We import toys for a large retail chain and sell under the chain's label. The chain reopens the price every year, so the product must start cheap and leave room to get cheaper. We need a foldable camera quadcopter for beginners aged 14 and up. They fly it in living rooms and in calm gardens, watch its pictures on a phone, and crash it often.

It travels in a school bag with its propellers on. Beginners need it to hover in one place with hands off the sticks. The camera must look ahead or straight down, on command, in flight. Owners change a propeller with a small screwdriver; our workshop changes a damaged arm without replacing the body. The battery comes out without tools. It charges from the micro-USB lead we already pack, and the aircraft must not be able to fly while charging.

| Need | Target or limit |
|---|---|
| Volume | 100,000 a year |
| Ex-works cost, without remote control | US$17, then 3% less each year |
| Mass, ready to fly | at most 170 g |
| Folded, propellers on | at most 240 × 170 × 70 mm |
| Open, across the turning blades | at most 340 mm each way |
| Supply and average hover power | 3.7 V nominal, 16 W |
| Hover on one charge | 0.21 h |
| Greatest lift at 3.7 V | at least 1.4 times the weight |
| Hands-off hover indoors | within a 1 m circle for 30 s |
| Camera travel | 90°, in at most 3 s |
| Blocked rotor | power off within 1 s |
| Charging current | at most 500 mA |
| Fall on its feet, wooden floor | 1 m, then flies again |
| Surroundings | 10 to 35 °C, dry |

The designer's answer:

**What 16 watts must lift**

At the 170 g limit the aircraft weighs 1.67 N. Lift of 1.4 times that is 2.33 N, or 0.58 N a rotor. I plan on a mass of 130 g and size the loads at 170 g.

Rotor size comes first, because it decides the power. The ideal hover power is T^1.5/√(2ρA). Small 55 mm propellers straight on the motors have 0.0095 m² in all and need 14.3 W at 1.67 N. That leaves under 2 W for every loss, so they are out. Propellers of 139 mm have 0.061 m² and need 5.7 W. Across the turning blades the aircraft then measures 308 by 296 mm, inside the 340 mm limit.

**Turning large blades with cheap motors**

Large blades turn slowly: I estimate 4,200 rpm in hover at a cautious 150 g. Brushless motors would drive them directly, but each needs a three-phase controller, which the US$17 aim won't carry. I choose brushed 8.5 × 20 mm coreless motors, each switched by one transistor, with an 8 to 1 reduction.

Lift follows speed squared, so 5,250 rpm gives (5,250/4,200)² = 1.56 times hover lift. The motor then turns at 42,000 rpm. With 0.65 mN·m/A and 0.35 ohm at 1.7 A it needs 2.86 + 0.60 = 3.46 V, which leaves about 0.24 V at 3.7 V for leads, plugs, shunt, switch and the cell's protection board; their drop has still to be summed. Firmware limits each motor to 2.8 A. That gives 2.8 × 0.65 × 8 × 0.9 = 13 mN·m at the rotor, or about 12 after the motor's own friction.

The motor comes with a 9-tooth brass pinion of module 0.3. It drives a 72-tooth acetal gear at a centre distance of 12.15 mm. One nylon holder carries both the motor socket and the bearing tower, so a single tool fixes that distance. The 1.5 mm shaft is hardened 420 stainless steel and runs in two oil-filled bronze bushes, 23.8 mm apart between centres. Ball bearings would cost more, and the rubbing speed is only 0.4 m/s.

Nylon swells in damp air. The motor socket is therefore moulded 0.15 mm under the can, and the rotor has 0.6 mm of end float.

**Folding into a school bag**

Fixed arms fail at once: even with the blades parked, the rotor pods alone would span 196 by 184 mm, against 170 mm for the short side. Stacking folded arms in two layers fails too. A drive pod is 42 mm tall from cage floor to hub, so two need 84 mm against 70.

All four arms therefore fold in one plane, 120° toward the waist, about hinges at x ±49 and y ±58 mm. Folded, the two rotors on each side stand 34 mm apart, and the screw ears at the tips of their pods clear each other by 3.4 mm. The blades overlap at one height, so the owner must park them parallel, 40° from the cross axis. The package is then 210 × 149 × 60 mm.

The rotor's reaction tries to fold its own arm, with up to 12 mN·m. An acetal leaf presses into a notch in the arm's root and should hold about 49 mN·m when new, an estimate still to be tested, also after months under preload, because acetal creeps. A screw clamp would hold better but needs a tool at every flight.

The arm is symmetrical, so one tool makes all four. Only its lid, the motor cap, is handed, because a skirt on one side keeps the leads away from the hinge stop.

**A body that takes falls and comes from simple tools**

At 100,000 a year every plastic piece is injection moulded. Arms, caps, legs and holders are nylon, for toughness in falls, with walls of about 0.7 mm. The shells are ABS with 0.9 mm walls, since they must keep their shape round the battery and camera. The tools of both shells open vertically. Forks, tail and camera seats are openings that the two mould halves close on each other, so no slides are needed. Propellers are polypropylene, which bends when it strikes something.

Surroundings are dry, so nothing is sealed. Rotor wash enters slots in each cap, passes the motor and leaves through the cage floor.

**Battery out, then charge**

A built-in battery with a socket in the hull would be cheaper, but could fly on the lead. Instead the cell sits in a case that slides in from the tail. Its micro-USB socket is in the case's nose and can be reached only with the battery out. A 450 mA charger stays under the limit.

Hover at 16 W draws 4.3 A, and 0.21 h takes 0.91 Ah, so I choose a 1.1 Ah cell. At 15C it can give 16.5 A against a worst demand of 12 A. The case leaves 1 mm above the 9 mm cell for swelling. The lid's tongue is the latch: a thumb and finger pinch it and pull. The battery's socket is off centre, so it mates one way up only.

**Camera, position and wiring**

The camera sits in a drum between two cheeks at the nose. A micro servo inside the drum turns it against a horn held in the shell. Even 8 g acting 10 mm off the axis needs only 0.8 mN·m against 5 rated. The leads leave through the hollow opposite pivot. A downward optical-flow camera and a barometer serve the hands-off hover. A Wi-Fi board in the belly housing sends the pictures to the phone.

Two motor leads and two lamp leads run through each hinge. Folding winds 3.7 mm × 2.09 rad = 7.7 mm round the pivot, which comes out of a bow in the shell.

**Order of assembly and repair**

Each drive is built in its holder. The arm is set on its leg, the drive goes in, and the cap closes it. The belly housing goes on the lower shell right after the battery plug, so that camera, servo and board link plug in from above. Then come camera, battery roof, flight board, detent leaves and arms. The upper shell carries no wire and closes with 14 screws from below. Propellers and battery go on last. A propeller comes off with one screw from above; an arm is unplugged and changed whole once the upper shell is off.

**Check against the brief**

- Volume: moulded pieces and bought drives suit 100,000 a year.
- Cost: not costed, so neither US$17 nor the 3% yearly cut is shown; pieces, tools and assembly must be quoted before release. Brushed motors, single-transistor switching, plain bushes, one arm tool and slide-free shell tools serve it.
- Mass: to be weighed. The plan is 130 g, and a cautious sum of pieces is about 149 g; both are under 170.
- Folded size: met, 210 × 149 × 60 mm with blades parked, against 240 × 170 × 70.
- Open size: met, 308 × 296 mm.
- Supply: met, one 3.7 V cell. Hover power of 16 W and 0.21 h: to be tested; the cell would be 83% used.
- Lift: to be tested. By speed it is 1.56 times the weight at 150 g, but only 1.38 times at the 170 g limit, just short of 1.4. It falls as the cell empties. To keep 1.4 at 3.7 V, the finished aircraft may weigh at most 1.56 × 150 / 1.4 = 167 g.
- Hands-off hover and pictures on the phone: to be tested.
- Camera: 90° met; 2 s at 45°/s, of 3 s allowed.
- Blocked rotor: to be tested; firmware cuts after 0.5 s.
- Charging: 450 mA of at most 500, met; flight while charging is impossible.
- Propeller, arm and battery changes: met.
- Fall: to be tested.
- Surroundings: to be tested hot, because the motor socket's grip shrinks to an estimated 0.08 mm, and at 10 °C, where the cell gives less.

Some weak spots stay open. The open hinge stop should begin to yield at about 11 N at the rotor, so a hard side blow can damage it; its buttresses and the arm's root need thicker walls. The arm has 0.3 mm of vertical play in its fork, which lets the rotor rise by just under 1 mm; if that unsettles the hover, the fork must be tighter. Brush life is untested: motors must run to failure at hover load, and the buyer must say how many hours are wanted.

One weak spot is designed out. If both hands of propeller fitted every seat, an owner could mix them up, and the aircraft would tip over at take-off with its blades turning. The anticlockwise seat is therefore a 4.8 mm round with two flats, 3.2 mm apart, and the clockwise one has four flats, 4 mm apart. Each is over 0.5 mm too large for the other's hub. A wrong propeller stops 6 mm too high, where its 4 mm screw can't reach the seat. This costs a second seat tool.

design.py (build123d, millimetres) builds the pieces and their assembly, and ends with product, the parts list, where each made piece names the folder of its shop programs. Its other words: bodies: what moves as one, the first standing still; joins: how the copies of a body hold; joints: a tree, each at 0 in the pose drawn; after: joints that move first; holds_by: the pair that keeps a setting, or hand, or load; stops: copies that meet at the end of a range; couples: gears, screws, belts and cables; followers: pushed along until they touch; cables: drawn only; order: each copy with the way it comes from, and how far; show: about six seconds of the product at work; comes_out: pulls right out; bends: pressed aside as the other moves; limbs: a latch, tab or flap that bends as part of its piece; yearly: how many are made in a year; spec: the ratings, loads, sizes and flows of such a product; drives: what moves each axis; tools: tool points with their payload; balances: it walks, flies, swims or balances; tolerances: datums, sizes and fits that matter, by piece. Part 1 of 3:

FILE: design.py
"""Folding camera quadcopter: four geared coreless drives on folding arms, a tilting nose camera and a slide-in battery.

It stands on its feet with the arms open; +y is the nose. Shells, arms and drives are drawn at the heights at which they stand.
"""
import math
from functools import cache

from build123d import *


# Mouldings
WALL = 0.9  # ABS shells
POD_WALL, DOME_WALL, ROOF_WALL = 0.7, 0.65, 0.6  # nylon: arms and legs, the caps' domes, the battery roof
DRUM_WALL, LID_WALL = 1.1, 1  # camera drum and battery lid
DRAFT = 1.2
CORE_DRAFT = 0.6  # bosses, ribs and bores

# Tapping screws by diameter: clearance hole, pilot hole, counterbore, boss, head, head height
SCREW = {
    1.4: dict(clear=1.6, pilot=1.1, sink=3.1, boss=3.2, head=2.7, high=1.16),
    1.7: dict(clear=1.9, pilot=1.3, sink=3.6, boss=3.8, head=3.2, high=1.41),
    2.0: dict(clear=2.2, pilot=1.55, sink=4.2, boss=4.1, head=3.8, high=1.66),
}
SMALL, MEDIUM, LARGE = SCREW.values()
PILOT_DEPTH = 6
PLAY, LEAD_IN = 0.1, 0.3  # a side, where one moulding seats in another; chamfers

# Skeleton
HINGE_X, HINGE_Y = 49, 58
ARM_ANGLE = 30
ARM_LENGTH = 41
FOLD = 120  # toward the waist
CORNERS = {"front right": (1, 1), "front left": (-1, 1), "rear left": (-1, -1), "rear right": (1, -1)}
BLADE_POSE = {"front right": 114, "front left": 54, "rear left": 131, "rear right": 53}
PARK_ANGLE = 40  # of the blades, folded
TILT_Y, TILT_Z, TILT = 60.5, 18, 90

# Fuselage levels, and right halves of its outlines from tail to nose
PLINTH_Z, BELLY_Z, STUB_Z, SEAM_Z, DECK_Z = 8.5, 9, 21, 28.5, 34
BELLY = [(15.9, -66.5), (16.3, -55), (16.5, -30), (16.4, 29.5)]
KEEL = [(18.4, -67), (21.5, -56), (23.4, -30), (26.8, 39)]
CHINE = [(19, -67.6), (22.1, -56), (24, -30), (27, 11.5), (27.8, 12.3), (28, 38), (26.5, 60), (25.5, 66), (13.5, 75.7)]
BELT = [(20.3, -68), (22.8, -56), (24.5, -30), (27.6, 11.5), (32.5, 16), (32.7, 38), (31.2, 60), (29.8, 68.5), (15.2, 80.4)]
DECK = [(19.7, -67.4), (22, -56), (23.7, -30), (26.8, 12), (31.5, 16.5), (31.7, 38), (30.4, 60), (29.1, 68.1), (15, 80)]
NOSE_BLENDS = (9, 5)  # radii of the last two corners
TAIL_NOTCH = [(10.8, -53.5), (11.6, -66.4), (15.8, -68)]  # for a thumb on the battery's latch
DECK_NOTCH = [(11.1, -53.2), (11.9, -65.9), (16.1, -67.4)]
CANOPY = [(-50.5, 13, 33.6), (-43, 17.3, 37.8), (-31, 20, 41.3), (-14, 21.7, 43.3), (5, 23.5, 44), (26, 25.5, 44), (45, 25, 42.6), (60, 22, 40), (70, 17, 37), (77, 11, 33.6)]  # y, half width, top
CANOPY_FOOT = 32
CANOPY_VENTS = [(3 + 2.6 * k, -29 + 1.5 * k) for k in range(4)] + [(8 + 2.6 * k, 24 - 2 * k) for k in range(3)]
CANOPY_VENT = (12, 1.3)
PLINTH = [(19.9, -6.5), (21, -5.4), (21, 30), (20, 31.5), (20, 50), (18, 57)]
PLINTH_LIP = 0.8  # height of the rim round the belly housing and its ears
TAIL_SLOT, TAIL_Y, FIN_Z = 15.7, -54, 15
GROOVES, GROOVE_PITCH, GROOVE_WIDTH, GROOVE_DEPTH, GROOVE_Y = 9, 2.55, 1.55, 0.6, (-50, -7.8)
RIB_Z = 8.3
BODY_SCREWS = [(19.6, -54.3), (20.3, -17.5), (24.2, 35.5)]
SCREW_SEAT_Z = 26.4
EAR_X, EAR_Y, EAR_PAD = 21.6, 19.7, 7.2
WINDOW = (15.8, 10.4, 42.9)  # half width and ends of the opening over the video board
SPRUE_PIP = (0, 7.6, 3)  # x, y, diameter; under the belly housing

# Stubs: u runs outward from the hinge, v to the side away from the fold
STUB = [(-27, 12.4), (1, 9.2), (6.7, 5), (9.5, 0), (6.7, -5), (1, -9.2), (-40, -12.3)]
STUB_SCREW_U, STUB_POST_U, STUB_POST_HOLE = -14.7, -23.7, 2.3
STUB_BOSS, STUB_POST, STUB_BOSS_Z, STUB_SEAT_Z = 4.9, 4.1, 27.2, 26
PIVOT, PIVOT_STEP_Z = 6.2, 28
STOP_BUTTRESS = [(-1.5, 7.3), (2, 6.6), (3.9, 5.6), (4.2, 4.8), (7, 4.8), (1, 9.2), (-1.5, 9.5)]
STOP_RELIEF = 1  # degrees that a stop leans away from the arm, so that it bears at its foot

# Detent: the blade's corners are measured outward through the nose, and along the arm's root
DETENT_ANGLE = 180 - FOLD / 2
FINGER_HEIGHT, FINGER_EYE, FINGER_BLADE = 5, 0.85, [(6.7, -0.7), (7.8, -0.7), (5.4, 12.7), (5.7, 23), (4.4, 23), (2.9, 12.7)]
FINGER_PEG, FINGER_PEG_AT, FINGER_PEG_HIGH, EYE_PLAY = 2.2, (STUB_POST_U, -7.6), 3.5, 0.08
NOSE_R, FINGER_THROAT, NOTCH_DEPTH, NOTCH_FLANK, PRELOAD = 0.6, (6.2, 1), 0.6, 48, 1
NOSE_LEAD_IN, ROOT_LEAD_IN = 0.7, 1.2

# Leads, and the forked clips that hold an arm's four one above another
MOTOR_LEAD, LAMP_LEAD, SUPPLY_LEAD = 1.2, 0.6, 1.6  # AWG 22, 32 and 20
CLIP, CLIP_SLOT, CLIP_Z = (1.2, 2.8), 1, (27.7, 31.4)
ARM_CLIP_Y, ROOF_CLIP_Y = 2.9, -24

# Camera bay and cheeks: the cheek's steps are x and radius
BAY_HALF, BAY_Y, BAY_CORNER = 14.5, (44.5, 75.3), 3
CHEEK = [(13, 11.5), (18.5, 11.5), (19.1, 10.3), (20.6, 10.1), (21.1, 8.9), (22.4, 8.6), (23, 7), (24, 0)]
CHEEK_ROOM = [(13, 11.5), (18.4, 11.5), (22.9, 7), (24, 0)]
CRADLE_X = 16.8
WIRE_NOTCH, WIRE_SILL_Z = (-6, 15.9, 42, 48.8), 11.4
TRUNNION, TRUNNION_BORE, HORN = 5.2, 3.2, 4.4
DRUM = [(0, 27.6, 25.5), (6.5, 27.2, 25.1), (12.7, 25, 13.5)]  # from the seam: depth, width, height
DRUM_CORNER, DRUM_SCREW, DRUM_SEAT = 2, (9, 7.2), 2
DRUM_SPIGOT = 0.8
LENS, BEZEL, BEZEL_Z = 6, 9.4, 13.5
CAMERA_FACE, CAMERA_BOARD, CAMERA_BOARD_Z, CAMERA_RIB_X = 9.8, (12, 9.2, 0.8), 5.4, 4.9
SERVO_X, SERVO_UP, SERVO_THICK = (-12.3, 1.7), (-3.6, 9.9), 6.2  # 1.7 g micro servo
SERVO_SHAFT, SERVO_RIBS = 3, (-9.5, -1)

# Belly housing
POD_HALF, POD_Y, POD_Z, POD_CHAMFER, POD_CORNER = 19.7, (-5, 43.3), 5.4, 1.4, 2
RAIL_X, RAIL_R, RAIL_Z, RAIL_Y, RAIL_MIDDLE, STEP = 13.2, 3.8, 7.4, (-3, 42), (3.2, 37), 0.25
PANEL_Y = (9, 37)
FLOW_Y, FLOW_RING, FLOW_RING_Z, FLOW_RECESS, FLOW_LENS = 16.7, 11.6, 3.9, 6.4, 3.4
VENT, VENT_PITCH, VENT_ROWS, VENT_STAGGER = (2.8, 1.1), 6.1, (-1, 26), 3.5
RAIL_VENT, RAIL_VENT_Y, RAIL_VENT_PITCH, RAIL_VENT_SIDE = (3.1, 1.3), 6.4, 7.8, 1.5
EAR, EAR_THICK = 5.4, 1.2

# Boards
VIDEO_HALF, VIDEO_Y, VIDEO_Z, VIDEO_THICK = 15.2, (11.9, 42.4), 10.2, 0.8
VIDEO_HOLES = [(8, 14.6), (-7.9, 39.6)]
VIDEO_RESTS = [(-x, y) for x, y in VIDEO_HOLES]
CAMERA_SOCKET, SERVO_SOCKET, VIDEO_LINK, WIFI = (8.9, 39), (0.4, 39), (11.7, 21.5), (-2, 26)
FLIGHT_HALF, FLIGHT_Y, FLIGHT_Z, FLIGHT_THICK = 21.4, (-8, 32), 25, 0.8
FLIGHT_HOLES = [(sx * 18.7, y) for y in (-3, 27) for sx in (1, -1)]
BOARD_CORNER = 2
BUTTON_Y, BUTTON, BUTTON_CUP, BUTTON_TRAVEL, BUTTON_FLOAT = 20.2, 7, 3.5, 0.25, 0.4
SWITCH, SWITCH_HIGH, PLUNGER, PLUNGER_HIGH = 6, 3.5, 3.2, 17  # 6 x 6 tactile switch with a long stem
BUTTON_TOP = FLIGHT_Z + FLIGHT_THICK + PLUNGER_HIGH + WALL
BUTTON_FLANGE_Z = BUTTON_TOP - WALL - BUTTON_CUP
BAROMETER, FOAM, FOAM_CORNER, FOAM_POST = (0, -4.5), (5, 5, 3), 1, 4
ARM_SOCKET_X, MOTOR_SOCKET, LAMP_SOCKET, FLIGHT_LINK = 9.85, (-2.65, 3.35), (4.3, 3.55), (0, 27.7)  # an arm's two sockets: across, and in from the edge
EH_PITCH, EH_HIGH, SH_PITCH, SH_HIGH, PLUG_OUT = 2.5, 6, 1, 4.25, 2  # JST EH and SH sockets, and how far their plugs stand out
SUPPLY_PADS, NOSE_LAMP_PADS, RADIO_PAD = [(-4.9, 14.8), (-0.1, 14.8)], [(19, 20), (19, 16.4)], (-19.2, 8)
CHARGE_HALF, CHARGE_HIGH, CHARGE_THICK, CHARGE_CORNER = 7.1, 9.8, 0.8, 1
CHARGE_PORT, CHARGE_LAMP, CHARGE_PADS = (-1.75, 7.5), (3.7, 7.6), [(1.4, 1.7), (5, 1.7)]

# Nose lamp
NOSE_LENS, NOSE_LENS_Y, NOSE_LENS_Z, NOSE_FLANGE = (26.8, 5, 3.5), 77.4, 26.4, 1.2  # width, height, depth
NOSE_STRIP = (24, 2.4, 2.2)

# Battery
CASE_HALF, CASE_Y, CASE_Z, CASE_NOSE = 15.4, (-54, 5), (10.6, 21.5), (2.4, 1.2)
CELL, CELL_Y, CELL_GUARD = (27, 47, 9), -29.4, (24, 3, 5.6)  # 902747 pouch, and its protection board
TONGUE_END, TONGUE_ROOT, TONGUE_THICK, LATCH_BEND = -67.3, -50, 1.2, 5.5
THUMB_HALF, THUMB_Y, THUMB_HIGH = 10.5, (-65.6, -64.5), 2.5
BARB, BARB_Y, LATCH_PLAY, CATCH_X, CATCH_RAMP = 0.95, -62.1, 0.35, (11.8, 15.3), (3.4, 2)
REST_END, REST_THICK, REST_Z, GRIP_Z, GRIP_BEAD = -66, 1.15, 16.3, 18.4, 1.1
SOCKET_X, SOCKET_Z, SOCKET, PLUG, PLUG_Y, PLUG_Z = -7.2, 12.4, (12, 6.6, 8.5), (12, 3, 8), 7.5, 12.8
CONTACT, CONTACT_PITCH = (0.6, 5, 4), 5
BULKHEAD_Y = CASE_Y[1] - SOCKET[1] - PLAY  # its front face
CHARGE_PLACE = Plane((CHARGE_HALF, BULKHEAD_Y + 1.1, CASE_Z[0] + WALL), x_dir=(-1, 0, 0), z_dir=(0, 1, 0))
PORT_NOTCH, LAMP_NOTCH = (8, 3.2), (1.2, 2)  # for a micro-USB socket, and for the lamp beside it
GUIDE_Y, FLOOR_RAMP = (-44, -30, -10), 3
ROOF_HALF, ROOF_Z, ROOF_FLANGE, ROOF_RAIL_X, ROOF_RAMP, BAY_PLAY = 16.7, 23.7, 2.2, 14.4, 6, 0.2

# Arm: x runs outward from the hinge
FORK_PLAY = 0.15  # above and below the root
ARM_Z, ARM_SEAM_Z, ARM_TOP_Z, CAGE_Z = STUB_Z + WALL + FORK_PLAY, 27.5, DECK_Z - WALL - FORK_PLAY, 18
ROOT_R, ROOT_WALL, SLEEVE, SLEEVE_HIGH = 6.6, 1.45, 8, 2.6
STOP_RIB_X = 5.6
BEAM, CAP_LEAN = [(0, 5.7), (16, 5.7), (26, 6.6)], 0.7
CAGE_R, CAGE_EDGE = 13.7, 0.8
CAGE_WINDOWS, CAGE_WINDOW_R, CAGE_WINDOW_ARC, CAGE_WINDOW = (62, 118), 10.2, 28, 2.8
LID_SCREW_X, LEG_SCREW_X, LID_SEAT_Z = 13.7, (18.5, 54.3), 25.9
SNOUT_X, SNOUT_R = 26.5, 7.2
CAP = [(27.5, 7.2, 13.7), (31, 7, 13.4), (34.5, 6.8, 13), (38, 6.6, 12.4), (41.5, 6.4, 11.6), (44.5, 6.2, 10.6), (47, 5.9, 9.4), (48.9, 5.3, 8), (50, 4.2, 6.4)]  # z, radius at the motor, radius at the rotor
CAP_OPEN_X, CAP_SKIRT, CAP_ROOT_ROOF, CAP_LOBE_Z = 4.5, 160, 1.4, 32.5
CAP_VENT, CAP_VENT_X, CAP_VENT_PITCH, CAP_VENTS = (5.6, 1.6), 26.2, 2.8, 4
LAMP_HOLE_X, LAMP_HOLE, GUARD_X = 24.3, (3, 3.6), 26.25  # the hole passes a JST SH plug
LEG_PEGS = [(44, 3.5), (44, -3.5)]

# Leg
FOOT_X, LEG_HALF, FOOT_Z, FOOT_R, FOOT_DIMPLE = 27, 5.1, 3, 4.6, (1.8, 0.3)
LEG_HEEL_X, LEG_END_X, LEG_SLOPE, LEG_EAR, LEG_EAR_THICK = 32, 53, 33, 4.6, 1.5
LAMP_WINDOW, LAMP_WINDOW_X, LAMP_RECESS, LAMP_FLANGE = (14, 6), 42.5, 0.25, 1
LAMP_BOARD, LAMP_BOARD_AT = (9, 5, 1.2), 10

# Rotor drive
MODULE, PINION_TEETH, GEAR_TEETH, SHIFT, PRESSURE_ANGLE = 0.3, 9, 72, 0.35, 20
PINION_BACKLASH, GEAR_BACKLASH = 0.02, 0.08
MOTOR_X = ARM_LENGTH - MODULE * (PINION_TEETH + GEAR_TEETH) / 2
MOTOR, MOTOR_LONG, MOTOR_SHAFT, MOTOR_SHAFT_OUT = 8.5, 20, 1.2, 5  # 8520 coreless motor
HOLDER_Z, MOTOR_Z, SOCKET_TOP, TOWER_TOP, TOWER = 24, 25, 33, 50.2, 6.1
PINION_LONG = 3.6
GEAR_Z, GEAR_HUB_Z, GEAR_HUB, GEAR_WEB, GEAR_RIM_R = (20.4, 22.6), (19.7, 23.3), 4.2, 0.9, 9.3  # the hub leaves the rotor end float for the nylon tower to swell into
GEAR_HOLES, GEAR_HOLE, GEAR_HOLE_R = 6, 3.6, 5.9
SHAFT, SHAFT_Z, SHAFT_HEAD, SHAFT_NECK, SHAFT_END = 1.5, (19.1, 54.5), 2.6, 1.7, 1.4
SEAT, SEAT_FLATS, SEAT_Z, SEAT_PLAY = 4.8, {1: 3.2, -1: 4}, (50.7, 58.2), 0.04  # across the flats: two for anticlockwise propellers (1), four for clockwise ones (-1)
BUSH, BUSH_LONG, BUSH_PROUD, BUSH_PLAY = 4, 3, 0.3, 0.04  # sintered bush 1.5 x 4 x 3
PRESS, KNURL_PRESS = 0.09, 0.06  # bushes in nylon; on the knurled shaft
MOTOR_PRESS, MOTOR_GRIP, MOTOR_BAND = 0.15, 3, (-0.08, 0.05)  # the socket as moulded: it still grips a hot motor once the nylon has swollen

# Propeller: radius, leading edge, trailing edge, blade angle, thickness
BLADE = [(2, 2.2, -2.2, 0, 2), (5, 3, -4, 8, 1.7), (10.5, 4.5, -8.2, 17, 1.3), (16.5, 4.7, -14, 21, 1.15), (33, 4.9, -11.2, 22, 1.05), (50, 5.1, -8.4, 19, 0.95), (67.5, 5.3, -5.5, 16, 0.8), (69.5, 3.8, -4, 16, 0.8)]
BLADE_Z, BLADE_EDGE, CAMBER, CONING = 57, 0.7, 0.04, 1.2
HUB, HUB_Z, HUB_SEAT_Z = 7, (52, 60.3), 59.1


# ---------------------------------------------------------------- drawing aids

def rise(angle, run=1):
    return run * math.tan(math.radians(angle))


def polar(radius, angle):
    return radius * math.cos(math.radians(angle)), radius * math.sin(math.radians(angle))


def both_sides(half):
    """A closed outline from its right half."""
    return half + [(-x, y) for x, y in reversed(half)]


def mirrored(spots):
    return [(sx * x, y) for x, y in spots for sx in (1, -1)]


def rectangle(x0, x1, y0, y1):
    return [(x0, y0), (x1, y0), (x1, y1), (x0, y1)]


def on_stub(u, v, corner=(1, 1)):
    """Where a point of a stub lies in plan."""
    c, s = polar(1, ARM_ANGLE)
    return corner[0] * (HINGE_X + u * c - v * s), corner[1] * (HINGE_Y + u * s + v * c)


def on_stubs(u):
    return [on_stub(u, 0, corner) for corner in CORNERS.values()]


def sides(outline):
    return list(zip(outline, outline[1:] + outline[:1]))


def sense(outline):
    return 1 if sum(a[0] * b[1] - a[1] * b[0] for a, b in sides(outline)) > 0 else -1


def inward(outline):
    """The normal of each side that points into the outline."""
    way = sense(outline)
    return [(way * (a[1] - b[1]) / math.dist(a, b), way * (b[0] - a[0]) / math.dist(a, b)) for a, b in sides(outline)]


def inset(outline, by):
    """The outline with its sides moved in, all alike or each by its own amount."""
    by, normals, moved = by if isinstance(by, list) else [by] * len(outline), inward(outline), []
    for k, (x, y) in enumerate(outline):
        (ax, ay), (bx, by_), a, b = normals[k - 1], normals[k], by[k - 1], by[k]
        turn = ax * by_ - ay * bx
        moved.append((x + (a * by_ - b * ay) / turn, y + (ax * b - bx * a) / turn) if abs(turn) > 0.15 else (x + (a * ax + b * bx) / 2, y + (a * ay + b * by_) / 2))
    return moved


def lofted(levels, corner=0, blends=()):
    """A solid through outlines at their heights; corner rounds all its upright edges, blends (number and radius) only some."""
    with BuildPart() as body:
        for outline, z in levels:
            with BuildSketch(Plane.XY.offset(z)) as level:
                Polygon(*outline[::sense(outline)], align=None)
                if corner:
                    fillet(level.vertices(), corner)
                for k, r in blends:
                    fillet(level.vertices().sort_by_distance(outline[k])[0], r)
        loft(ruled=True)
    return body.part


def drafted(outline, z0, z1, draft=DRAFT, corner=0):
    """A prism that has the outline at z0 and narrows toward z1; it widens if the draft is negative."""
    return lofted([(outline, z0), (inset(outline, rise(draft, abs(z1 - z0))), z1)], corner)


def sloped(low, z0, high, z1, wall, bottom, top, blends=()):
    """What lies a wall inside the sides that run from one outline to the other, between two heights."""
    leans = [((c[0] + d[0] - a[0] - b[0]) * n[0] + (c[1] + d[1] - a[1] - b[1]) * n[1]) / (2 * (z1 - z0)) for (a, b), (c, d), n in zip(sides(low), sides(high), inward(high))]
    walls = [wall * math.hypot(1, lean) for lean in leans]
    low, high = inset(low, walls), inset(high, walls)
    return lofted([([(a[0] + (b[0] - a[0]) * t, a[1] + (b[1] - a[1]) * t) for a, b in zip(low, high)], z) for z in (bottom, top) for t in [(z - z0) / (z1 - z0)]], 0, blends)


def pin(d, z0, z1, draft=CORE_DRAFT):
    """A round that is d across at z0 and narrows toward z1; it widens if the draft is negative."""
    r0, r1, base = d / 2, d / 2 - rise(draft, abs(z1 - z0)), Plane.XY.offset(min(z0, z1))
    if not draft:
        return Solid.make_cylinder(r0, abs(z1 - z0), base)
    return Solid.make_cone(*((r0, r1) if z1 > z0 else (r1, r0)), abs(z1 - z0), base)


def block(x0, x1, y0, y1, z0, z1):
    return Solid.make_box(x1 - x0, y1 - y0, z1 - z0, Plane((x0, y0, z0)))


def rib(x0, x1, y0, y1, tip, root):
    return drafted(rectangle(x0, x1, y0, y1), tip, root, -CORE_DRAFT)


def turned(profile):
    """A solid of revolution about z from a profile of radius and height."""
    with BuildPart() as body:
        with BuildSketch(Plane.XZ):
            Polygon(*profile[::sense(profile)], align=None)
        revolve(axis=Axis.Z)
    return body.part


def teardrops(levels, ruled=True):
    """A solid through outlines that each wrap two circles on the x axis: z, then x and radius of each."""
    with BuildPart() as body:
        for z, x0, r0, x1, r1 in levels:
            s = (r1 - r0) / (x1 - x0)
            c = math.sqrt(1 - s * s)
            with BuildSketch(Plane.XY.offset(z)):
                with BuildLine():
                    near = ThreePointArc((x0 - r0 * s, r0 * c), (x0 - r0, 0), (x0 - r0 * s, -r0 * c))
                    far = ThreePointArc((x1 - r1 * s, -r1 * c), (x1 + r1, 0), (x1 - r1 * s, r1 * c))
                    Line(near @ 1, far @ 0)
                    Line(far @ 1, near @ 0)
                make_face()
        loft(ruled=ruled)
    return body.part


def wire_clip(foot):
    """A fork that pinches leads which run along x."""
    (thick, wide), (low, high) = CLIP, CLIP_Z
    with BuildPart() as clip:
        add(rib(-thick / 2, thick / 2, -wide / 2, wide / 2, high, foot))
        with BuildSketch(Plane.YZ):
            mouth = CLIP_SLOT / 2 + rise(CORE_DRAFT, high - low)
            Polygon(*both_sides([(CLIP_SLOT / 2, low), (mouth, high - LEAD_IN), (mouth + LEAD_IN, high)]), align=None)
        extrude(amount=thick, both=True, mode=Mode.SUBTRACT)
    return clip.part


# ---------------------------------------------------------------- fuselage

def nose_blends(half, wall):
    """The rounded corners of an outline whose right half ends at the nose."""
    return [(k, r - wall) for n, r in enumerate(reversed(NOSE_BLENDS)) for k in (len(half) - 1 - n, len(half) + n)]


def stub_outline(corner, tuck=0):
    return inset([on_stub(u, v, corner) for u, v in STUB], tuck)


def fork_gap(corner, floor):
    """What the arm sweeps in a stub: its two ends are the stops, open and folded, which meet the arm at the floor and the cap at the roof."""
    lean = DRAFT if floor < SEAM_Z else math.degrees(math.atan2(CAP_LEAN, ARM_TOP_Z - ARM_SEAM_Z))
    half, reach = BEAM[0][1] - rise(lean, ARM_SEAM_Z - ARM_Z), 13
    along, across = polar(1, -FOLD), polar(half, -FOLD - 90)
    far = (across[0] + 19 * along[0], across[1] + 19 * along[1])
    outline = [(0, half), (reach, half), (reach, far[1]), far, across]
    return drafted([on_stub(u, v, corner) for u, v in outline], floor, floor + math.copysign(8, SEAM_Z - floor), -lean - STOP_RELIEF)


def stop_buttresses(floor):
    """They tie the open stops into the floor or the roof."""
    with BuildPart() as stops:
        for c in CORNERS.values():
            add(drafted([on_stub(u, v, c) for u, v in STOP_BUTTRESS], SEAM_Z, floor, -CORE_DRAFT))
            add(fork_gap(c, floor), mode=Mode.SUBTRACT)
    return stops.part


def tail_slot():
    return rib(-TAIL_SLOT, TAIL_SLOT, BELT[0][1] - 4, TAIL_Y, BELLY_Z - 1, SEAM_Z + 1)


def camera_bay(wall=0):
    half = BAY_HALF + wall + 0.2
    return drafted(rectangle(-half, half, BAY_Y[0] - wall, BAY_Y[1] + wall), 5, STUB_Z + wall if wall else SEAM_Z + 1, DRAFT * 0.7, BAY_CORNER + wall)


def cheek(profile, top):
    """Half a stepped disc about the tilt axis, carried on up to the stubs."""
    outline = [(x, TILT_Y + r) for x, r in profile] + [(x, TILT_Y - r) for x, r in reversed(profile[:-1])]
    with BuildPart() as body:
        with BuildSketch(Plane.XY.offset(TILT_Z)):
            Polygon((profile[0][0], TILT_Y), *[(x, TILT_Y + r) for x, r in reversed(profile)], align=None)
        revolve(axis=Axis((0, TILT_Y, TILT_Z), (-1, 0, 0)), revolution_arc=180)
        add(drafted(outline, TILT_Z, top, -DRAFT))
    return body.part


@cache
def lower_body(wall=0):
    """The lower shell's outside, or the room a wall inside it."""
    floor, rim = STUB_Z + wall, SEAM_Z + bool(wall)
    with BuildPart() as body:
        # Keel, with the tail swept up to two fins
        add(sloped(both_sides(BELLY), BELLY_Z, both_sides(KEEL), STUB_Z, wall, BELLY_Z + wall, floor))
        with BuildSketch(Plane.YZ):
            sweep = (FIN_Z - BELLY_Z) / (TAIL_Y - KEEL[0][1])
            knee = BELLY_Z + wall * math.hypot(1, sweep)
            Polygon((TAIL_Y + 6, knee - 6 * sweep), (TAIL_Y - 16, knee + 16 * sweep), (TAIL_Y - 16, 0), align=None)
        extrude(amount=30, both=True, mode=Mode.SUBTRACT)
        if wall:
            # The floor over the grooves, with a ramp for the battery's nose
            with BuildSketch(Plane.YZ):
                start, end, high = GROOVE_Y[0] - wall, PLINTH[0][1] + 2, BELLY_Z + GROOVE_DEPTH + wall
                Polygon((start - FLOOR_RAMP, 0), (end, 0), (end, high), (start, high), (start - FLOOR_RAMP, BELLY_Z + wall), align=None)
            extrude(amount=GROOVES * GROOVE_PITCH / 2 + wall, both=True, mode=Mode.SUBTRACT)
        # Tray and stubs
        add(sloped(both_sides(CHINE), STUB_Z, both_sides(BELT), SEAM_Z, wall, floor, rim, nose_blends(BELT, wall)))
        add([sloped(stub_outline(c, rise(DRAFT, SEAM_Z - STUB_Z)), STUB_Z, stub_outline(c), SEAM_Z, wall, floor, rim) for c in CORNERS.values()])
        # Plinth of the belly housing, and the camera's cheeks
        add(drafted(inset(both_sides(PLINTH), wall), PLINTH_Z + wall, floor, -DRAFT))
        right = cheek([(x - wall * (k > 1) - 0.4 * wall * (k == 1), max(r - wall * (k < 2) - 0.4 * wall * (k == 2), 0)) for k, (x, r) in enumerate(CHEEK_ROOM)] if wall else CHEEK, floor)
        add([right, right.mirror(Plane.YZ)])
        if not wall:
            with Locations(*mirrored([(EAR_X, EAR_Y)])):
                add(pin(EAR_PAD, PLINTH_Z, STUB_Z - 1, -DRAFT))
        add(camera_bay(wall), mode=Mode.SUBTRACT)
    return body.part


def lower_sinks():
    """Counterbores of the lower shell: places, diameter, seat, and the hole above it."""
    return [(mirrored(BODY_SCREWS), MEDIUM["sink"], SCREW_SEAT_Z, MEDIUM["clear"]), (on_stubs(0), LARGE["sink"], SCREW_SEAT_Z, LARGE["clear"]),
            (on_stubs(STUB_SCREW_U), SMALL["sink"], STUB_SEAT_Z, SMALL["clear"]), (on_stubs(STUB_POST_U), STUB_POST_HOLE, STUB_SEAT_Z, 0)]


def cradle_slots():
    """A square seat for the servo's horn on the left, a round one for the trunnion on the right."""
    with BuildPart() as slots:
        with BuildSketch(Plane.YZ.offset(BAY_HALF - 1)):
            with Locations((TILT_Y, TILT_Z)):
                seat = TRUNNION / 2 + PLAY
                Circle(seat)
                Polygon((-seat, 0), (seat, 0), (seat + 0.2, 5), (-seat - 0.2, 5), align=None)
        extrude(amount=CRADLE_X - BAY_HALF + 1.5)
        add(drafted(rectangle(-CRADLE_X - PLAY, 1 - BAY_HALF, TILT_Y - (HORN + PLAY) / 2, TILT_Y + (HORN + PLAY) / 2), TILT_Z - HORN / 2, TILT_Z + 5, -CORE_DRAFT))
    return slots.part


def lens_notch(way):
    """Half the seat of the nose lens: way is 1 in the upper shell and -1 in the lower."""
    half = NOSE_LENS[0] / 2 + PLAY
    return rib(-half, half, NOSE_LENS_Y - 0.1, NOSE_LENS_Y + 5, NOSE_LENS_Z + (NOSE_LENS[1] + 2 * PLAY) * (way > 0), SEAM_Z - way)


def wire_notch():
    return rib(*WIRE_NOTCH, WIRE_SILL_Z, STUB_Z + 2)


@cache
def make_lower_shell():
    plug_x, plug_y, floor = PLUG[0] / 2 + PLAY, (PLUG_Y - PLUG[1] / 2, PLUG_Y + PLUG[1] / 2 + PLAY), STUB_Z + WALL
    with BuildPart() as inside:
        for spots, d, top in ((mirrored(BODY_SCREWS), MEDIUM["sink"] + 2 * WALL, SEAM_Z), (FLIGHT_HOLES[:2], MEDIUM["boss"], ROOF_Z), (FLIGHT_HOLES[2:], MEDIUM["boss"], FLIGHT_Z),
                              (mirrored([(EAR_X, EAR_Y)]), MEDIUM["boss"] + 1, 16), (on_stubs(STUB_SCREW_U), STUB_BOSS, STUB_BOSS_Z), (on_stubs(STUB_POST_U), STUB_POST, STUB_BOSS_Z)):
            with Locations(*spots):
                add(pin(d, top, PLINTH_Z, -CORE_DRAFT))
        add(stop_buttresses(floor))
        # Battery guides, which also carry its roof; inner walls of the fins; camera cradles
        for sx in (1, -1):
            add([rib(*sorted((sx * TAIL_SLOT, sx * KEEL[2][0])), y - WALL / 2, y + WALL / 2, ROOF_Z, PLINTH_Z) for y in GUIDE_Y])
            add(rib(*sorted((sx * TAIL_SLOT, sx * (TAIL_SLOT + WALL + 0.25))), -70, TAIL_Y, SEAM_Z, PLINTH_Z))
            add(rib(*sorted((sx * (BAY_HALF + 0.3), sx * (CRADLE_X + (WALL + 0.15 if sx < 0 else -0.2)))), TILT_Y - 4, TILT_Y + 4, floor, 6))
        # Plug holder: it lies off centre, so that the battery only mates the right way up
        with Locations((SOCKET_X, 0)):
            add(rib(-plug_x - 1, plug_x + 1, CASE_Y[1] + PLAY, plug_y[1] + 1, PLUG_Z + 6, PLINTH_Z))
            add([rib(-plug_x, plug_x, *plug_y, PLUG_Z, SEAM_Z), rib(1.5 - plug_x, plug_x - 1.5, plug_y[0] - 2, plug_y[1] - PLAY, PLINTH_Z + WALL, SEAM_Z)], mode=Mode.SUBTRACT)
        add(lower_body(WALL / 2), mode=Mode.INTERSECT)
    with BuildPart() as shell:
        add(lower_body())
        add(lower_body(WALL), mode=Mode.SUBTRACT)
        add([fork_gap(c, floor) for c in CORNERS.values()], mode=Mode.SUBTRACT)
        add(inside.part)
        # Pegs for the detent fingers' tails, and clips for the arms' leads
        with Locations(*[on_stub(*FINGER_PEG_AT, c) for c in CORNERS.values()]):
            r, tip = FINGER_PEG / 2, floor + FINGER_PEG_HIGH
            add(turned([(0, floor), (r + rise(CORE_DRAFT, FINGER_PEG_HIGH), floor), (r, tip - LEAD_IN), (r - LEAD_IN, tip), (0, tip)]))
        with Locations(*[Location(spot, 90) for spot in on_stubs(STUB_POST_U)]):
            add(wire_clip(STUB_BOSS_Z))
        with Locations(*on_stubs(0)):
            r = PIVOT / 2 - rise(CORE_DRAFT, ARM_TOP_Z - ARM_Z)
            add(turned([(0, floor), (PIVOT / 2, floor), (r, ARM_TOP_Z - LEAD_IN), (r - LEAD_IN / 2, ARM_TOP_Z), (0, ARM_TOP_Z)]))
            add(pin(LARGE["boss"] + 0.15, PIVOT_STEP_Z, DECK_Z, -CORE_DRAFT), mode=Mode.SUBTRACT)
        add([tail_slot(), cradle_slots(), wire_notch(), lens_notch(-1), block(-WINDOW[0], WINDOW[0], *WINDOW[1:], PLINTH_Z - 1, PLINTH_Z + WALL + 0.3)], mode=Mode.SUBTRACT)
        # Ribbed belly
        with BuildSketch(Plane.XY.offset(BELLY_Z + GROOVE_DEPTH)):
            with Locations((0, sum(GROOVE_Y) / 2)):
                RectangleRounded((GROOVES - 1) * GROOVE_PITCH + GROOVE_WIDTH, GROOVE_Y[1] - GROOVE_Y[0], 1)
        extrude(amount=-1, mode=Mode.SUBTRACT)
        with BuildSketch(Plane.XY.offset(BELLY_Z + GROOVE_DEPTH)):
            with Locations((0, sum(GROOVE_Y) / 2)), GridLocations(GROOVE_PITCH, 1, GROOVES - 1, 1):
                Rectangle(GROOVE_PITCH - GROOVE_WIDTH, GROOVE_Y[1] - GROOVE_Y[0])
        extrude(amount=RIB_Z - BELLY_Z - GROOVE_DEPTH)
        # Rim that seats the belly housing
        with BuildSketch(Plane.XY.offset(PLINTH_Z)):
            Polygon(*both_sides(PLINTH[:3]), align=None)
            with Locations(*mirrored([(EAR_X, EAR_Y)])):
                Circle(EAR_PAD / 2)
            with Locations((0, sum(POD_Y) / 2)):
                RectangleRounded(2 * (POD_HALF + PLAY), POD_Y[1] - POD_Y[0] + 2 * PLAY, POD_CORNER, mode=Mode.SUBTRACT)
            with Locations((0, EAR_Y)):
                SlotCenterToCenter(2 * EAR_X, EAR + 2 * PLAY, mode=Mode.SUBTRACT)
        extrude(amount=-PLINTH_LIP)
        with Locations(SPRUE_PIP[:2]):
            add(pin(SPRUE_PIP[2], PLINTH_Z, TILT_Z - CHEEK[0][1], 3))
        # Screw holes
        for spots, d, seat, through in lower_sinks():
            with Locations(*spots):
                add(pin(d, seat, BELLY_Z, -CORE_DRAFT), mode=Mode.SUBTRACT)
                if through:
                    add(pin(through, seat, SEAM_Z, 0), mode=Mode.SUBTRACT)
        with Locations(*FLIGHT_HOLES):
            add(pin(MEDIUM["pilot"], FLIGHT_Z, FLIGHT_Z - PILOT_DEPTH, 0), mode=Mode.SUBTRACT)
        with Locations(*mirrored([(EAR_X, EAR_Y)])):
            add(pin(MEDIUM["pilot"], PLINTH_Z, PLINTH_Z + PILOT_DEPTH, 0), mode=Mode.SUBTRACT)
    return shell.part


def canopy(wall):
    with BuildPart() as body:
        for k, (y, half, top) in enumerate(CANOPY):
            y += wall * ((k == 0) - (k == len(CANOPY) - 1))
            w, foot = half - 1.2 * wall, CANOPY_FOOT - 0.3 * wall
            high = top - 1.12 * wall - foot
            arch = [(a * w, foot + b * high) for a, b in ((1, 0), (0.86, 0.52), (0.52, 0.89))]
            with BuildSketch(Plane.XZ.offset(-y)):
                with BuildLine():
                    Spline(*arch, (0, foot + high), *[(-x, z) for x, z in reversed(arch)])
                    Line((-w, foot), (w, foot))
                make_face()
        loft()
    return body.part


@cache
def upper_body(wall=0):
    """The upper shell's outside, or the room a wall inside it."""
    rim, roof = SEAM_Z - bool(wall), DECK_Z - wall
    with BuildPart() as body:
        add(sloped(both_sides(TAIL_NOTCH + BELT), SEAM_Z, both_sides(DECK_NOTCH + DECK), DECK_Z, wall, rim, roof, nose_blends(DECK_NOTCH + DECK, wall)))
        add([sloped(stub_outline(c), SEAM_Z, stub_outline(c, rise(4 * DRAFT, DECK_Z - SEAM_Z)), DECK_Z, wall, rim, roof) for c in CORNERS.values()])
        add(canopy(wall))
    return body.part


def button_bore():
    r, low, high = BUTTON / 2 + 2 * PLAY, BUTTON_FLANGE_Z + WALL + BUTTON_FLOAT, BUTTON_TOP + 2
    return turned([(0, low), (r + LEAD_IN, low), (r, low + LEAD_IN), (r - rise(CORE_DRAFT, high - low), high), (0, high)]).moved(Location((0, BUTTON_Y)))


def battery_catch():
    """It hangs from a horn of the tail: two ramps lead the battery in, and the latch's barb catches on the face that joins them."""
    (inner, outer), (long, high) = CATCH_X, CATCH_RAMP
    face, low = BARB_Y - LATCH_PLAY, CASE_Z[1] + TONGUE_THICK + BAY_PLAY
    heel = face - long - 0.4
    with BuildPart() as catch:
        add([rib(x, x + WALL, heel, face, low, DECK_Z) for x in (inner, outer - WALL)] + [rib(inner, outer, face - WALL, face, low, DECK_Z)])
        with BuildSketch(Plane.YZ):
            Polygon((heel + long, low), (heel - long, low + 2 * high), (heel - long, low), align=None)
        extrude(amount=2 * outer, mode=Mode.SUBTRACT)
    return catch.part


@cache
def make_upper_shell():
    top = BUTTON_TOP + 2
    with BuildPart() as inside:
        for spots, d, tip in ((mirrored(BODY_SCREWS), MEDIUM["boss"], SEAM_Z), (on_stubs(0), LARGE["boss"], PIVOT_STEP_Z), (on_stubs(STUB_SCREW_U), SMALL["boss"], STUB_BOSS_Z),
                              ([(0, BUTTON_Y)], BUTTON + 2.4, BUTTON_FLANGE_Z + WALL + BUTTON_FLOAT)):
            with Locations(*spots):
                add(pin(d, tip, top, -CORE_DRAFT))
        # Fins that keep the detent fingers down
        fin = rectangle(STUB_SCREW_U - 3.4, STUB_SCREW_U + 3.4, -WALL / 2, WALL / 2)
        add([drafted([on_stub(u, v, c) for u, v in fin], STUB_BOSS_Z, top, -CORE_DRAFT) for c in CORNERS.values()])
        add(stop_buttresses(DECK_Z - WALL))
        # The battery's catches, and the skirt that shuts the tail and keeps the battery roof down
        add([battery_catch(), battery_catch().mirror(Plane.YZ)])
        add(rib(-CATCH_X[1], CATCH_X[1], TAIL_NOTCH[0][1] + PLAY, TAIL_NOTCH[0][1] + PLAY + WALL, ROOF_Z + ROOF_WALL, top))
        # Post that carries the barometer's foam
        with Locations(BAROMETER), PolarLocations(0, 2, angular_range=180):
            add(rib(-FOAM_POST / 2, FOAM_POST / 2, -WALL / 2, WALL / 2, FLIGHT_Z + FLIGHT_THICK + FOAM[2], top))
        # Keepers of the camera's pivots
        for sx, tip in ((1, TILT_Z + TRUNNION / 2 + PLAY), (-1, TILT_Z + HORN / 2 + PLAY)):
            add(rib(*sorted((sx * (BAY_HALF + 0.4), sx * (CRADLE_X - 0.4))), TILT_Y - 1.9, TILT_Y + 1.9, tip, top))
        # Tabs that set the rim on the lower shell's
        (x0, y0), (x1, y1) = BELT[2:4]
        for y in (-25, -8, 7):
            x = x0 + (x1 - x0) * (y - y0) / (y1 - y0) - WALL - 0.35
            for sx in (1, -1):
                add(rib(*sorted((sx * (x - 1.4), sx * x)), y - WALL / 2, y + WALL / 2, SEAM_Z - 1.5, top))
                add(rib(*sorted((sx * (x - 1), sx * (x + 2))), y - WALL / 2, y + WALL / 2, SEAM_Z + 0.1, top))
        add(upper_body(WALL / 2).fuse(block(-60, 60, -70, 80, 0, SEAM_Z)), mode=Mode.INTERSECT)
    with BuildPart() as shell:
        add(upper_body())
        add(upper_body(WALL), mode=Mode.SUBTRACT)
        add([fork_gap(c, DECK_Z - WALL) for c in CORNERS.values()] + [lens_notch(1)], mode=Mode.SUBTRACT)
        add(inside.part)
        add(button_bore(), mode=Mode.SUBTRACT)
        with BuildSketch(Plane.XY.offset(DECK_Z)):
            with Locations(*mirrored(CANOPY_VENTS)):
                SlotOverall(*CANOPY_VENT, rotation=90)
        extrude(amount=top - DECK_Z, mode=Mode.SUBTRACT)
        for spots, screw in ((mirrored(BODY_SCREWS), MEDIUM), (on_stubs(0), LARGE), (on_stubs(STUB_SCREW_U), SMALL)):
            with Locations(*spots):
                add(pin(screw["pilot"] + 0.06, STUB_BOSS_Z, DECK_Z - WALL), mode=Mode.SUBTRACT)
    return shell.part


@cache
def belly_body(wall=0):
    """The belly housing's outside, or the room a wall inside it."""
    rim = PLINTH_Z + bool(wall)
    with BuildPart() as body:
        brim = rectangle(-POD_HALF + wall * 1.1, POD_HALF - wall * 1.1, POD_Y[0] + wall, POD_Y[1] - wall)
        sole = inset(brim, [0.3, POD_CHAMFER * (1 - wall / 3), 0.3, POD_CHAMFER * (1 - wall / 3)])
        add(lofted([(sole, POD_Z + wall), (brim, PLINTH_Z)] + [(brim, rim)] * bool(wall), POD_CORNER - wall))
        for (y0, y1), r in ((RAIL_Y, RAIL_R), (RAIL_MIDDLE, RAIL_R + STEP)):
            with BuildSketch(Plane.XZ.offset(-y0 - wall * 1.3)):
                with Locations(*mirrored([(RAIL_X, RAIL_Z)])):
                    Circle(r - wall)
                    Rectangle(2 * r, 2 * r, align=(Align.CENTER, Align.MIN), mode=Mode.SUBTRACT)
            extrude(amount=y0 - y1 + 2.6 * wall)
        add(block(-RAIL_X, RAIL_X, PANEL_Y[0] + wall, PANEL_Y[1] - wall * 1.3, POD_Z - STEP + wall, RAIL_Z))
        with Locations((0, FLOW_Y)):
            add(pin(FLOW_RING - 2.4 * wall, POD_Z + wall, FLOW_RING_Z + wall * 1.3, 30))
    return body.part


def aerial_holes():
    return [block(sx * RAIL_X - 0.9, sx * RAIL_X + 0.9, RAIL_Y[0] - 0.6, RAIL_Y[0] + 1.8, 0, POD_Z + WALL) for sx in (1, -1)]


@cache
def make_belly_housing():
    with BuildPart() as housing:
        add(belly_body())
        with BuildSketch(Plane.XY.offset(PLINTH_Z)):
            with Locations(*mirrored([(EAR_X - 1.2, EAR_Y)])):
                SlotCenterToCenter(2.4, EAR)
        extrude(amount=-EAR_THICK)
        add(belly_body(WALL), mode=Mode.SUBTRACT)
        with Locations(*VIDEO_HOLES, *VIDEO_RESTS):
            add(pin(SMALL["boss"], VIDEO_Z, POD_Z + 0.2, -CORE_DRAFT))
        with Locations(*VIDEO_HOLES, *VIDEO_RESTS):
            add(pin(SMALL["pilot"], VIDEO_Z, POD_Z + WALL, 0), mode=Mode.SUBTRACT)
        with Locations((0, FLOW_Y)):
            add(pin(FLOW_RECESS, FLOW_RING_Z, FLOW_RING_Z + 0.3, 30), mode=Mode.SUBTRACT)
        with BuildSketch():
            with Locations((0, FLOW_Y)):
                Circle(FLOW_LENS / 2 + 2 * PLAY)
            with Locations(*mirrored([(EAR_X, EAR_Y)])):
                Circle(MEDIUM["clear"] / 2)
            with Locations((0, VENT_ROWS[0] + VENT_STAGGER)):
                Circle(VENT[1] * 0.6)
            for y in VENT_ROWS:
                with Locations((0, y + VENT_STAGGER)):
                    with GridLocations(VENT_PITCH, 2 * VENT_STAGGER, 3, 2):
                        SlotOverall(*VENT, rotation=90)
                    with GridLocations(VENT_PITCH, 1, 2, 1):
                        SlotOverall(*VENT, rotation=90)
            with Locations(*mirrored([(RAIL_X + RAIL_VENT_SIDE * (-1) ** k, RAIL_VENT_Y + k * RAIL_VENT_PITCH / 2) for k in range(8)])):
                RectangleRounded(*RAIL_VENT[::-1], 0.4)
        extrude(amount=PLINTH_Z, mode=Mode.SUBTRACT)
        add(aerial_holes(), mode=Mode.SUBTRACT)
    return housing.part


@cache
def make_nose_lens():
    """z points forward."""
    (wide, high, deep), (strip_x, strip_y, strip_z) = NOSE_LENS, NOSE_STRIP
    with BuildPart() as lens:
        add(drafted(rectangle(-wide / 2, wide / 2, -high, 0), 0, deep, CORE_DRAFT, 0.4))
        add(block(2 - wide / 2, wide / 2 - 2, -high - 1, 0.5 - high, 0, NOSE_FLANGE))
        add(block(-strip_x / 2 - 0.1, strip_x / 2 + 0.1, -(high + strip_y) / 2 - 0.05, -(high - strip_y) / 2 + 0.05, 0, strip_z), mode=Mode.SUBTRACT)
    return lens.part


@cache
def make_power_button():
    """It is cupped over the switch's stem and floats under its collar, just below the canopy, so that neither a grip nor a stack of tolerances presses it."""
    r, cup, low, crown = BUTTON / 2, (PLUNGER + PLAY) / 2, BUTTON_FLANGE_Z, BUTTON_TOP - WALL
    with BuildPart() as button:
        add(turned([(0, crown), (cup, crown), (cup + rise(CORE_DRAFT, BUTTON_CUP), low + LEAD_IN), (cup + LEAD_IN, low), (r + 1, low), (r + 1, low + WALL),
                    (r, low + WALL), (r - 0.05, BUTTON_TOP - 0.4), (r - 0.45, BUTTON_TOP), (0, BUTTON_TOP)]))
    return button.part


@cache
def make_detent_finger():
    """A leaf that rocks on the stub's screw boss, with its tail on a peg that lets it in only the right way up. The origin is on the hinge, at mid height.

    It is drawn as moulded, PRELOAD into the notch; play at the eyes and the pivot takes 0.27 of that. At 7.3 N/mm its nose presses with 5.4 N, at 13 MPa,
    and holds 49 mN m seated and 83 at break-out, against the rotor's 12.
    """
    eyes, nose, half = (((STUB_SCREW_U, 0), STUB_BOSS), (FINGER_PEG_AT, FINGER_PEG)), ROOT_R - NOTCH_DEPTH - PRELOAD + NOSE_R, FINGER_HEIGHT / 2
    with BuildPart() as finger:
        with Locations(Rot(0, 0, DETENT_ANGLE)):
            add(drafted(FINGER_BLADE + [FINGER_THROAT, (nose, NOSE_R), (nose, -NOSE_R)], 0, half, CORE_DRAFT))
            with Locations((nose, 0)):
                add(pin(2 * NOSE_R, 0, half))
        for spot, d in eyes:
            with Locations(spot):
                add(pin(d + 2 * (EYE_PLAY + FINGER_EYE), 0, half))
                add(pin(d + 2 * EYE_PLAY, 0, half, -CORE_DRAFT), mode=Mode.SUBTRACT)
        # The arm's root comes down on this chamfer and springs the nose back
        tip, low = nose - NOSE_R - PLAY, half - NOSE_LEAD_IN - PLAY
        add(turned([(0, low), (tip, low), (tip + half - low, half), (0, half)]), mode=Mode.SUBTRACT)
        mirror(about=Plane.XY)
    return finger.part


# ---------------------------------------------------------------- camera

@cache
def drum_body(wall=0):
    """Half the camera drum, z out from its seam: the outside, or the room a wall inside it."""
    with BuildPart() as body:
        levels = [(inset(rectangle(-w / 2, w / 2, -h / 2, h / 2), [wall * a, wall, wall * a, wall]), z - wall * b) for (z, w, h), a, b in zip(DRUM, (1, 1, 0.45), (0, 0.4, 1))]
        add(lofted(levels, DRUM_CORNER - wall))
    return body.part


def along_x(d, x0, x1):
    return Solid.make_cylinder(d / 2, x1 - x0, Plane.YZ.offset(x0))


def drum_screws(up):
    return [(s * DRUM_SCREW[0], s * up * DRUM_SCREW[1]) for s in (1, -1)]


def drum_half(up):
    """What both halves share; up is the way that their y axis stands in the aircraft."""
    side, deep, servo_y = DRUM[0][1] / 2, DRUM[-1][0], sorted(up * y for y in SERVO_UP)
    with BuildPart() as inside:
        with Locations(*drum_screws(up)):
            add(pin(SMALL["sink" if up > 0 else "pilot"] + 2 * DRUM_WALL, 0, deep, -CORE_DRAFT))
        for x in SERVO_RIBS if up > 0 else SERVO_RIBS[:1]:
            add(rib(x - DRUM_WALL / 2, x + DRUM_WALL / 2, servo_y[0] - 3, servo_y[1] + 3, 0.3, deep))
        if up > 0:
            add(rib(SERVO_X[1] - 4, SERVO_X[1] + 1.1, 5, 5 + DRUM_WALL, 0.3, deep))
        else:
            add(pin(LENS + 2.2, CAMERA_FACE, deep, 0))
            # Four ribs take the edges of the module's board and set the horizon
            edge, tip = CAMERA_BOARD[1] / 2 + PLAY / 2, CAMERA_BOARD_Z - 2 * LEAD_IN
            add([rib(x - DRUM_WALL / 2, x + DRUM_WALL / 2, *sorted((sy * edge, sy * (edge + 2))), tip, deep) for x in (CAMERA_RIB_X, -CAMERA_RIB_X) for sy in (1, -1)])
            add(drafted(rectangle(-CAMERA_RIB_X - 1.5, CAMERA_RIB_X + 1.5, -edge - LEAD_IN, edge + LEAD_IN), tip, CAMERA_BOARD_Z, 30), mode=Mode.SUBTRACT)
        add(block(SERVO_X[0], SERVO_X[1] + 0.05, servo_y[0] - PLAY / 2, servo_y[1] + PLAY / 2, 0, (SERVO_THICK + PLAY) / 2), mode=Mode.SUBTRACT)
        add(drum_body(DRUM_WALL / 2), mode=Mode.INTERSECT)
    with BuildPart() as half:
        add(drum_body())
        add([along_x(TRUNNION, side - 1, CRADLE_X), along_x(TRUNNION + 2.4, side - 1, BAY_HALF - 0.25), along_x(TRUNNION + 2.4, 0.25 - BAY_HALF, 1 - side)])
        split(bisect_by=Plane.XY)
        add([drum_body(DRUM_WALL), along_x(TRUNNION_BORE, 0, CRADLE_X), along_x(SERVO_SHAFT + 0.4, -CRADLE_X, 0)], mode=Mode.SUBTRACT)
        add(inside.part)
    return half.part


@cache
def make_camera_front():
    with BuildPart() as front:
        add(drum_half(-1))
        add(pin(BEZEL, DRUM[-1][0], BEZEL_Z, 35))
        add(pin(LENS + 0.2, CAMERA_FACE, BEZEL_Z, CORE_DRAFT), mode=Mode.SUBTRACT)
        with Locations(*drum_screws(-1)):  # the bosses run on as spigots that line the halves up
            r = SMALL["pilot"] / 2 + DRUM_WALL
            add(turned([(0, 0), (r, 0), (r, LEAD_IN - DRUM_SPIGOT), (r - LEAD_IN, -DRUM_SPIGOT), (0, -DRUM_SPIGOT)]))
            add(pin(SMALL["pilot"], -DRUM_SPIGOT, PILOT_DEPTH, 0), mode=Mode.SUBTRACT)
    return front.part


@cache
def make_camera_back():
    with BuildPart() as back:
        add(drum_half(1))
        with Locations(*drum_screws(1)):
            add(pin(SMALL["sink"], DRUM_SEAT, BEZEL_Z, -CORE_DRAFT), mode=Mode.SUBTRACT)
            add([pin(SMALL["clear"], 0, DRUM_SEAT, 0), pin(SMALL["pilot"] + 2 * DRUM_WALL + PLAY / 2, 0, DRUM_SPIGOT + PLAY, 0)], mode=Mode.SUBTRACT)
    return back.part

# ---------------------------------------------------------------- battery

def case_body(wall=0, tail=CASE_Y[0]):
    """The case's outside, with its nose chamfered for the bay's floor, or the room a wall inside it."""
    long, high = CASE_NOSE
    with BuildPart() as body:
        add(drafted(inset(rectangle(-CASE_HALF, CASE_HALF, tail, CASE_Y[1]), wall), CASE_Z[1], CASE_Z[0] + wall, CORE_DRAFT, 1.5 - wall))
        split(bisect_by=Plane((0, CASE_Y[1] - long, CASE_Z[0]), z_dir=(0, -high, long)).offset(wall))
    return body.part


def case_plan(tail, nose):
    """The outline from an arched tail to a square nose."""
    with BuildSketch() as plan:
        with BuildLine():
            end = ThreePointArc((-CASE_HALF, tail + 1.2), (0, tail), (CASE_HALF, tail + 1.2))
            Polyline(end @ 1, (CASE_HALF, nose), (-CASE_HALF, nose), end @ 0)
        fillet(make_face().vertices(), 1.5)
    return plan.sketch


def latch_room():
    """The wedge through which the lid's tongue bends."""
    with BuildPart() as room:
        with BuildSketch(Plane.YZ):
            Polygon((TONGUE_ROOT, CASE_Z[1]), (TONGUE_ROOT - 40, CASE_Z[1]), (TONGUE_ROOT - 40, CASE_Z[1] - rise(LATCH_BEND, 40)), align=None)
        extrude(amount=40, both=True)
    return room.part


def notch(x, wide, y, low):
    """A notch, open at the top, in a cross wall of the tray."""
    return rib(x - wide / 2, x + wide / 2, y - 1.5 * WALL, y + WALL / 2, low, CASE_Z[1] + 1)


def on_charge_board(spot):
    return CHARGE_PLACE.from_local_coords(spot)


def nose_notches():
    """For the battery socket, the charging socket and the charging lamp."""
    return [notch(SOCKET_X, SOCKET[0], CASE_Y[1], SOCKET_Z)] + [
        notch(at.X, wide, CASE_Y[1], at.Z - high / 2) for at, (wide, high) in ((on_charge_board(CHARGE_PORT), PORT_NOTCH), (on_charge_board(CHARGE_LAMP), LAMP_NOTCH))]


def over_grip():
    between_rests = CASE_HALF - REST_THICK
    return rib(-between_rests, between_rests, TONGUE_END - 5, CASE_Y[0], GRIP_Z + WALL, CASE_Z[1] + 1)


@cache
def make_battery_tray():
    """Its side walls run on under the lid's tongue, as rests that end the latch's travel; the shelf between them is the finger's grip."""
    (low, high), between_rests = CASE_Z, CASE_HALF - REST_THICK
    with BuildPart() as inside:
        # Bulkhead that keeps socket and charge board off the cell, and the socket's sills
        add(rib(-CASE_HALF, CASE_HALF, BULKHEAD_Y - WALL, BULKHEAD_Y, high - 0.3, low))
        add([block(x - WALL / 2, x + WALL / 2, BULKHEAD_Y - WALL / 2, CASE_Y[1], low, SOCKET_Z) for x in (SOCKET_X - 4, SOCKET_X + 4)])
        # Slots for the charge board
        (x, back, sole), edge = CHARGE_PLACE.origin, CHARGE_HALF - 0.7
        add([rib(*sorted((x + s * edge, x + s * (CHARGE_HALF + 1))), BULKHEAD_Y - WALL / 2, back + CHARGE_THICK + 1, high - 2, low) for s in (1, -1)])
        add(rib(x - CHARGE_HALF - PLAY / 2, x + CHARGE_HALF + PLAY / 2, back - PLAY / 2, back + CHARGE_THICK + PLAY / 2, sole, high), mode=Mode.SUBTRACT)
        # Notches for the leads
        add([notch(SOCKET_X + s * CONTACT_PITCH / 2, SUPPLY_LEAD + 0.2, BULKHEAD_Y, sole + CELL_GUARD[2]) for s in (1, -1)], mode=Mode.SUBTRACT)
        add([notch(at.X, 2 * LAMP_LEAD, BULKHEAD_Y, at.Z - LAMP_LEAD) for at in map(on_charge_board, CHARGE_PADS)], mode=Mode.SUBTRACT)
        add(case_body(WALL / 2), mode=Mode.INTERSECT)
    with BuildPart() as tray:
        add(case_body(tail=REST_END - 3))
        add([case_body(WALL), latch_room(), over_grip(), rib(-between_rests, between_rests, REST_END - 5, CASE_Y[0], GRIP_Z, low - 1)], mode=Mode.SUBTRACT)
        with BuildSketch(Plane.YZ):
            Polygon((REST_END - 0.1, high), (REST_END - 5, high), (REST_END - 5, low), (CASE_Y[0] - 1, low), (REST_END, REST_Z), align=None)
        extrude(amount=CASE_HALF + 1, both=True, mode=Mode.SUBTRACT)
        # The shelf ends in an arch, with a bead under it for the finger to pull on
        with BuildSketch(Plane.XY.offset(GRIP_Z + WALL)):
            add(case_plan(TONGUE_END, CASE_Y[0]))
            with Locations((0, TONGUE_END)):
                Rectangle(2 * between_rests, 8, mode=Mode.INTERSECT)
        extrude(amount=-WALL)
        with BuildSketch(Plane.XY.offset(GRIP_Z)):
            add(case_plan(TONGUE_END, CASE_Y[0]))
            add(case_plan(TONGUE_END + GRIP_BEAD, CASE_Y[0]), mode=Mode.SUBTRACT)
            with Locations((0, TONGUE_END)):
                Rectangle(2 * between_rests - 3, 8, mode=Mode.INTERSECT)
        extrude(amount=-GRIP_BEAD)
        add(inside.part)
        add(nose_notches(), mode=Mode.SUBTRACT)
    return tray.part


@cache
def make_battery_lid():
    """Its tongue is the latch. A thumb's 6 to 9 N, pinching it to the tray's shelf, takes the barb, which catches 0.75 deep, 1.15 down; the same pinch draws the battery."""
    low, top, tongue = CASE_Z[1], CASE_Z[1] + LID_WALL, CASE_Z[1] + TONGUE_THICK
    with BuildPart() as lid:
        with BuildSketch(Plane.XY.offset(low)):
            add(case_plan(TONGUE_END, CASE_Y[1]))
        extrude(amount=TONGUE_THICK + BARB)
        # Side view: tongue, barb, the step down to the lid, and the chamfered nose
        with BuildSketch(Plane.YZ):
            Polygon((TONGUE_END, low), (CASE_Y[1], low), (CASE_Y[1], top - 0.4), (CASE_Y[1] - 1.2, top), (TONGUE_ROOT + 3, top), (TONGUE_ROOT, tongue),
                    (BARB_Y + 2.8, tongue), (BARB_Y + 0.4, tongue + BARB), (BARB_Y, tongue + BARB), (BARB_Y, tongue), (TONGUE_END, tongue), align=None)
        extrude(amount=CASE_HALF + 1, both=True, mode=Mode.INTERSECT)
        add(rib(-THUMB_HALF, THUMB_HALF, *THUMB_Y, tongue + THUMB_HIGH, top))
        # Lips that set it on the tray for welding, and a tab over the charging socket
        lip, port = CASE_HALF - WALL - PLAY, on_charge_board(CHARGE_PORT)
        for sx in (1, -1):
            for y in (TONGUE_ROOT + 0.5, BULKHEAD_Y - WALL - PLAY - 12):
                add(block(*sorted((sx * lip, sx * (lip - LID_WALL))), y, y + 12, low - 0.8, low))
        add(block(port.X - PORT_NOTCH[0] / 2 + PLAY, port.X + PORT_NOTCH[0] / 2 - PLAY, CASE_Y[1] - WALL, CASE_Y[1], port.Z + PORT_NOTCH[1] / 2, low))
    return lid.part


@cache
def make_battery_roof():
    """It parts the battery's bay from the wiring. Two ramped rails guide the battery home; its ears lie under the flight board's rear screws."""
    rear, front, top, (ear_x, ear_y), ear = TAIL_NOTCH[0][1] + PLAY, FLIGHT_Y[0], ROOF_Z + ROOF_WALL, FLIGHT_HOLES[0], MEDIUM["boss"]
    rail = CASE_Z[1] + LID_WALL + BAY_PLAY
    with BuildPart() as roof:
        with BuildSketch(Plane.XY.offset(ROOF_Z)):
            Polygon(*both_sides([(ROOF_HALF, rear), (ROOF_HALF, front), (ear_x, ear_y - 1), (ear_x, ear_y + 1), (ROOF_HALF - 1.5, ear_y - 1), (ROOF_HALF - 1.5, front)]), align=None)
        extrude(amount=ROOF_WALL)
        for sx in (1, -1):
            add(block(*sorted((sx * ROOF_HALF, sx * (ROOF_HALF - ROOF_WALL))), rear, front - 0.5, top, top + ROOF_FLANGE))
            with BuildSketch(Plane.YZ.offset(sx * ROOF_RAIL_X)):
                Polygon((rear, ROOF_Z), (rear + ROOF_RAMP, rail), (front - 1, rail), (front, ROOF_Z), align=None)
            extrude(amount=POD_WALL / 2, both=True)
        with Locations(*[Location((x, ROOF_CLIP_Y), 90) for x in (ARM_SOCKET_X, -ARM_SOCKET_X)]):
            add(wire_clip(top))
        with Locations(*FLIGHT_HOLES[:2]):
            add(pin(ear, ROOF_Z, FLIGHT_Z, 0))
            add(pin(MEDIUM["clear"], ROOF_Z, FLIGHT_Z, 0), mode=Mode.SUBTRACT)
    return roof.part


# ---------------------------------------------------------------- arms

def beam_outline():
    return BEAM + [(x, -y) for x, y in reversed(BEAM)]
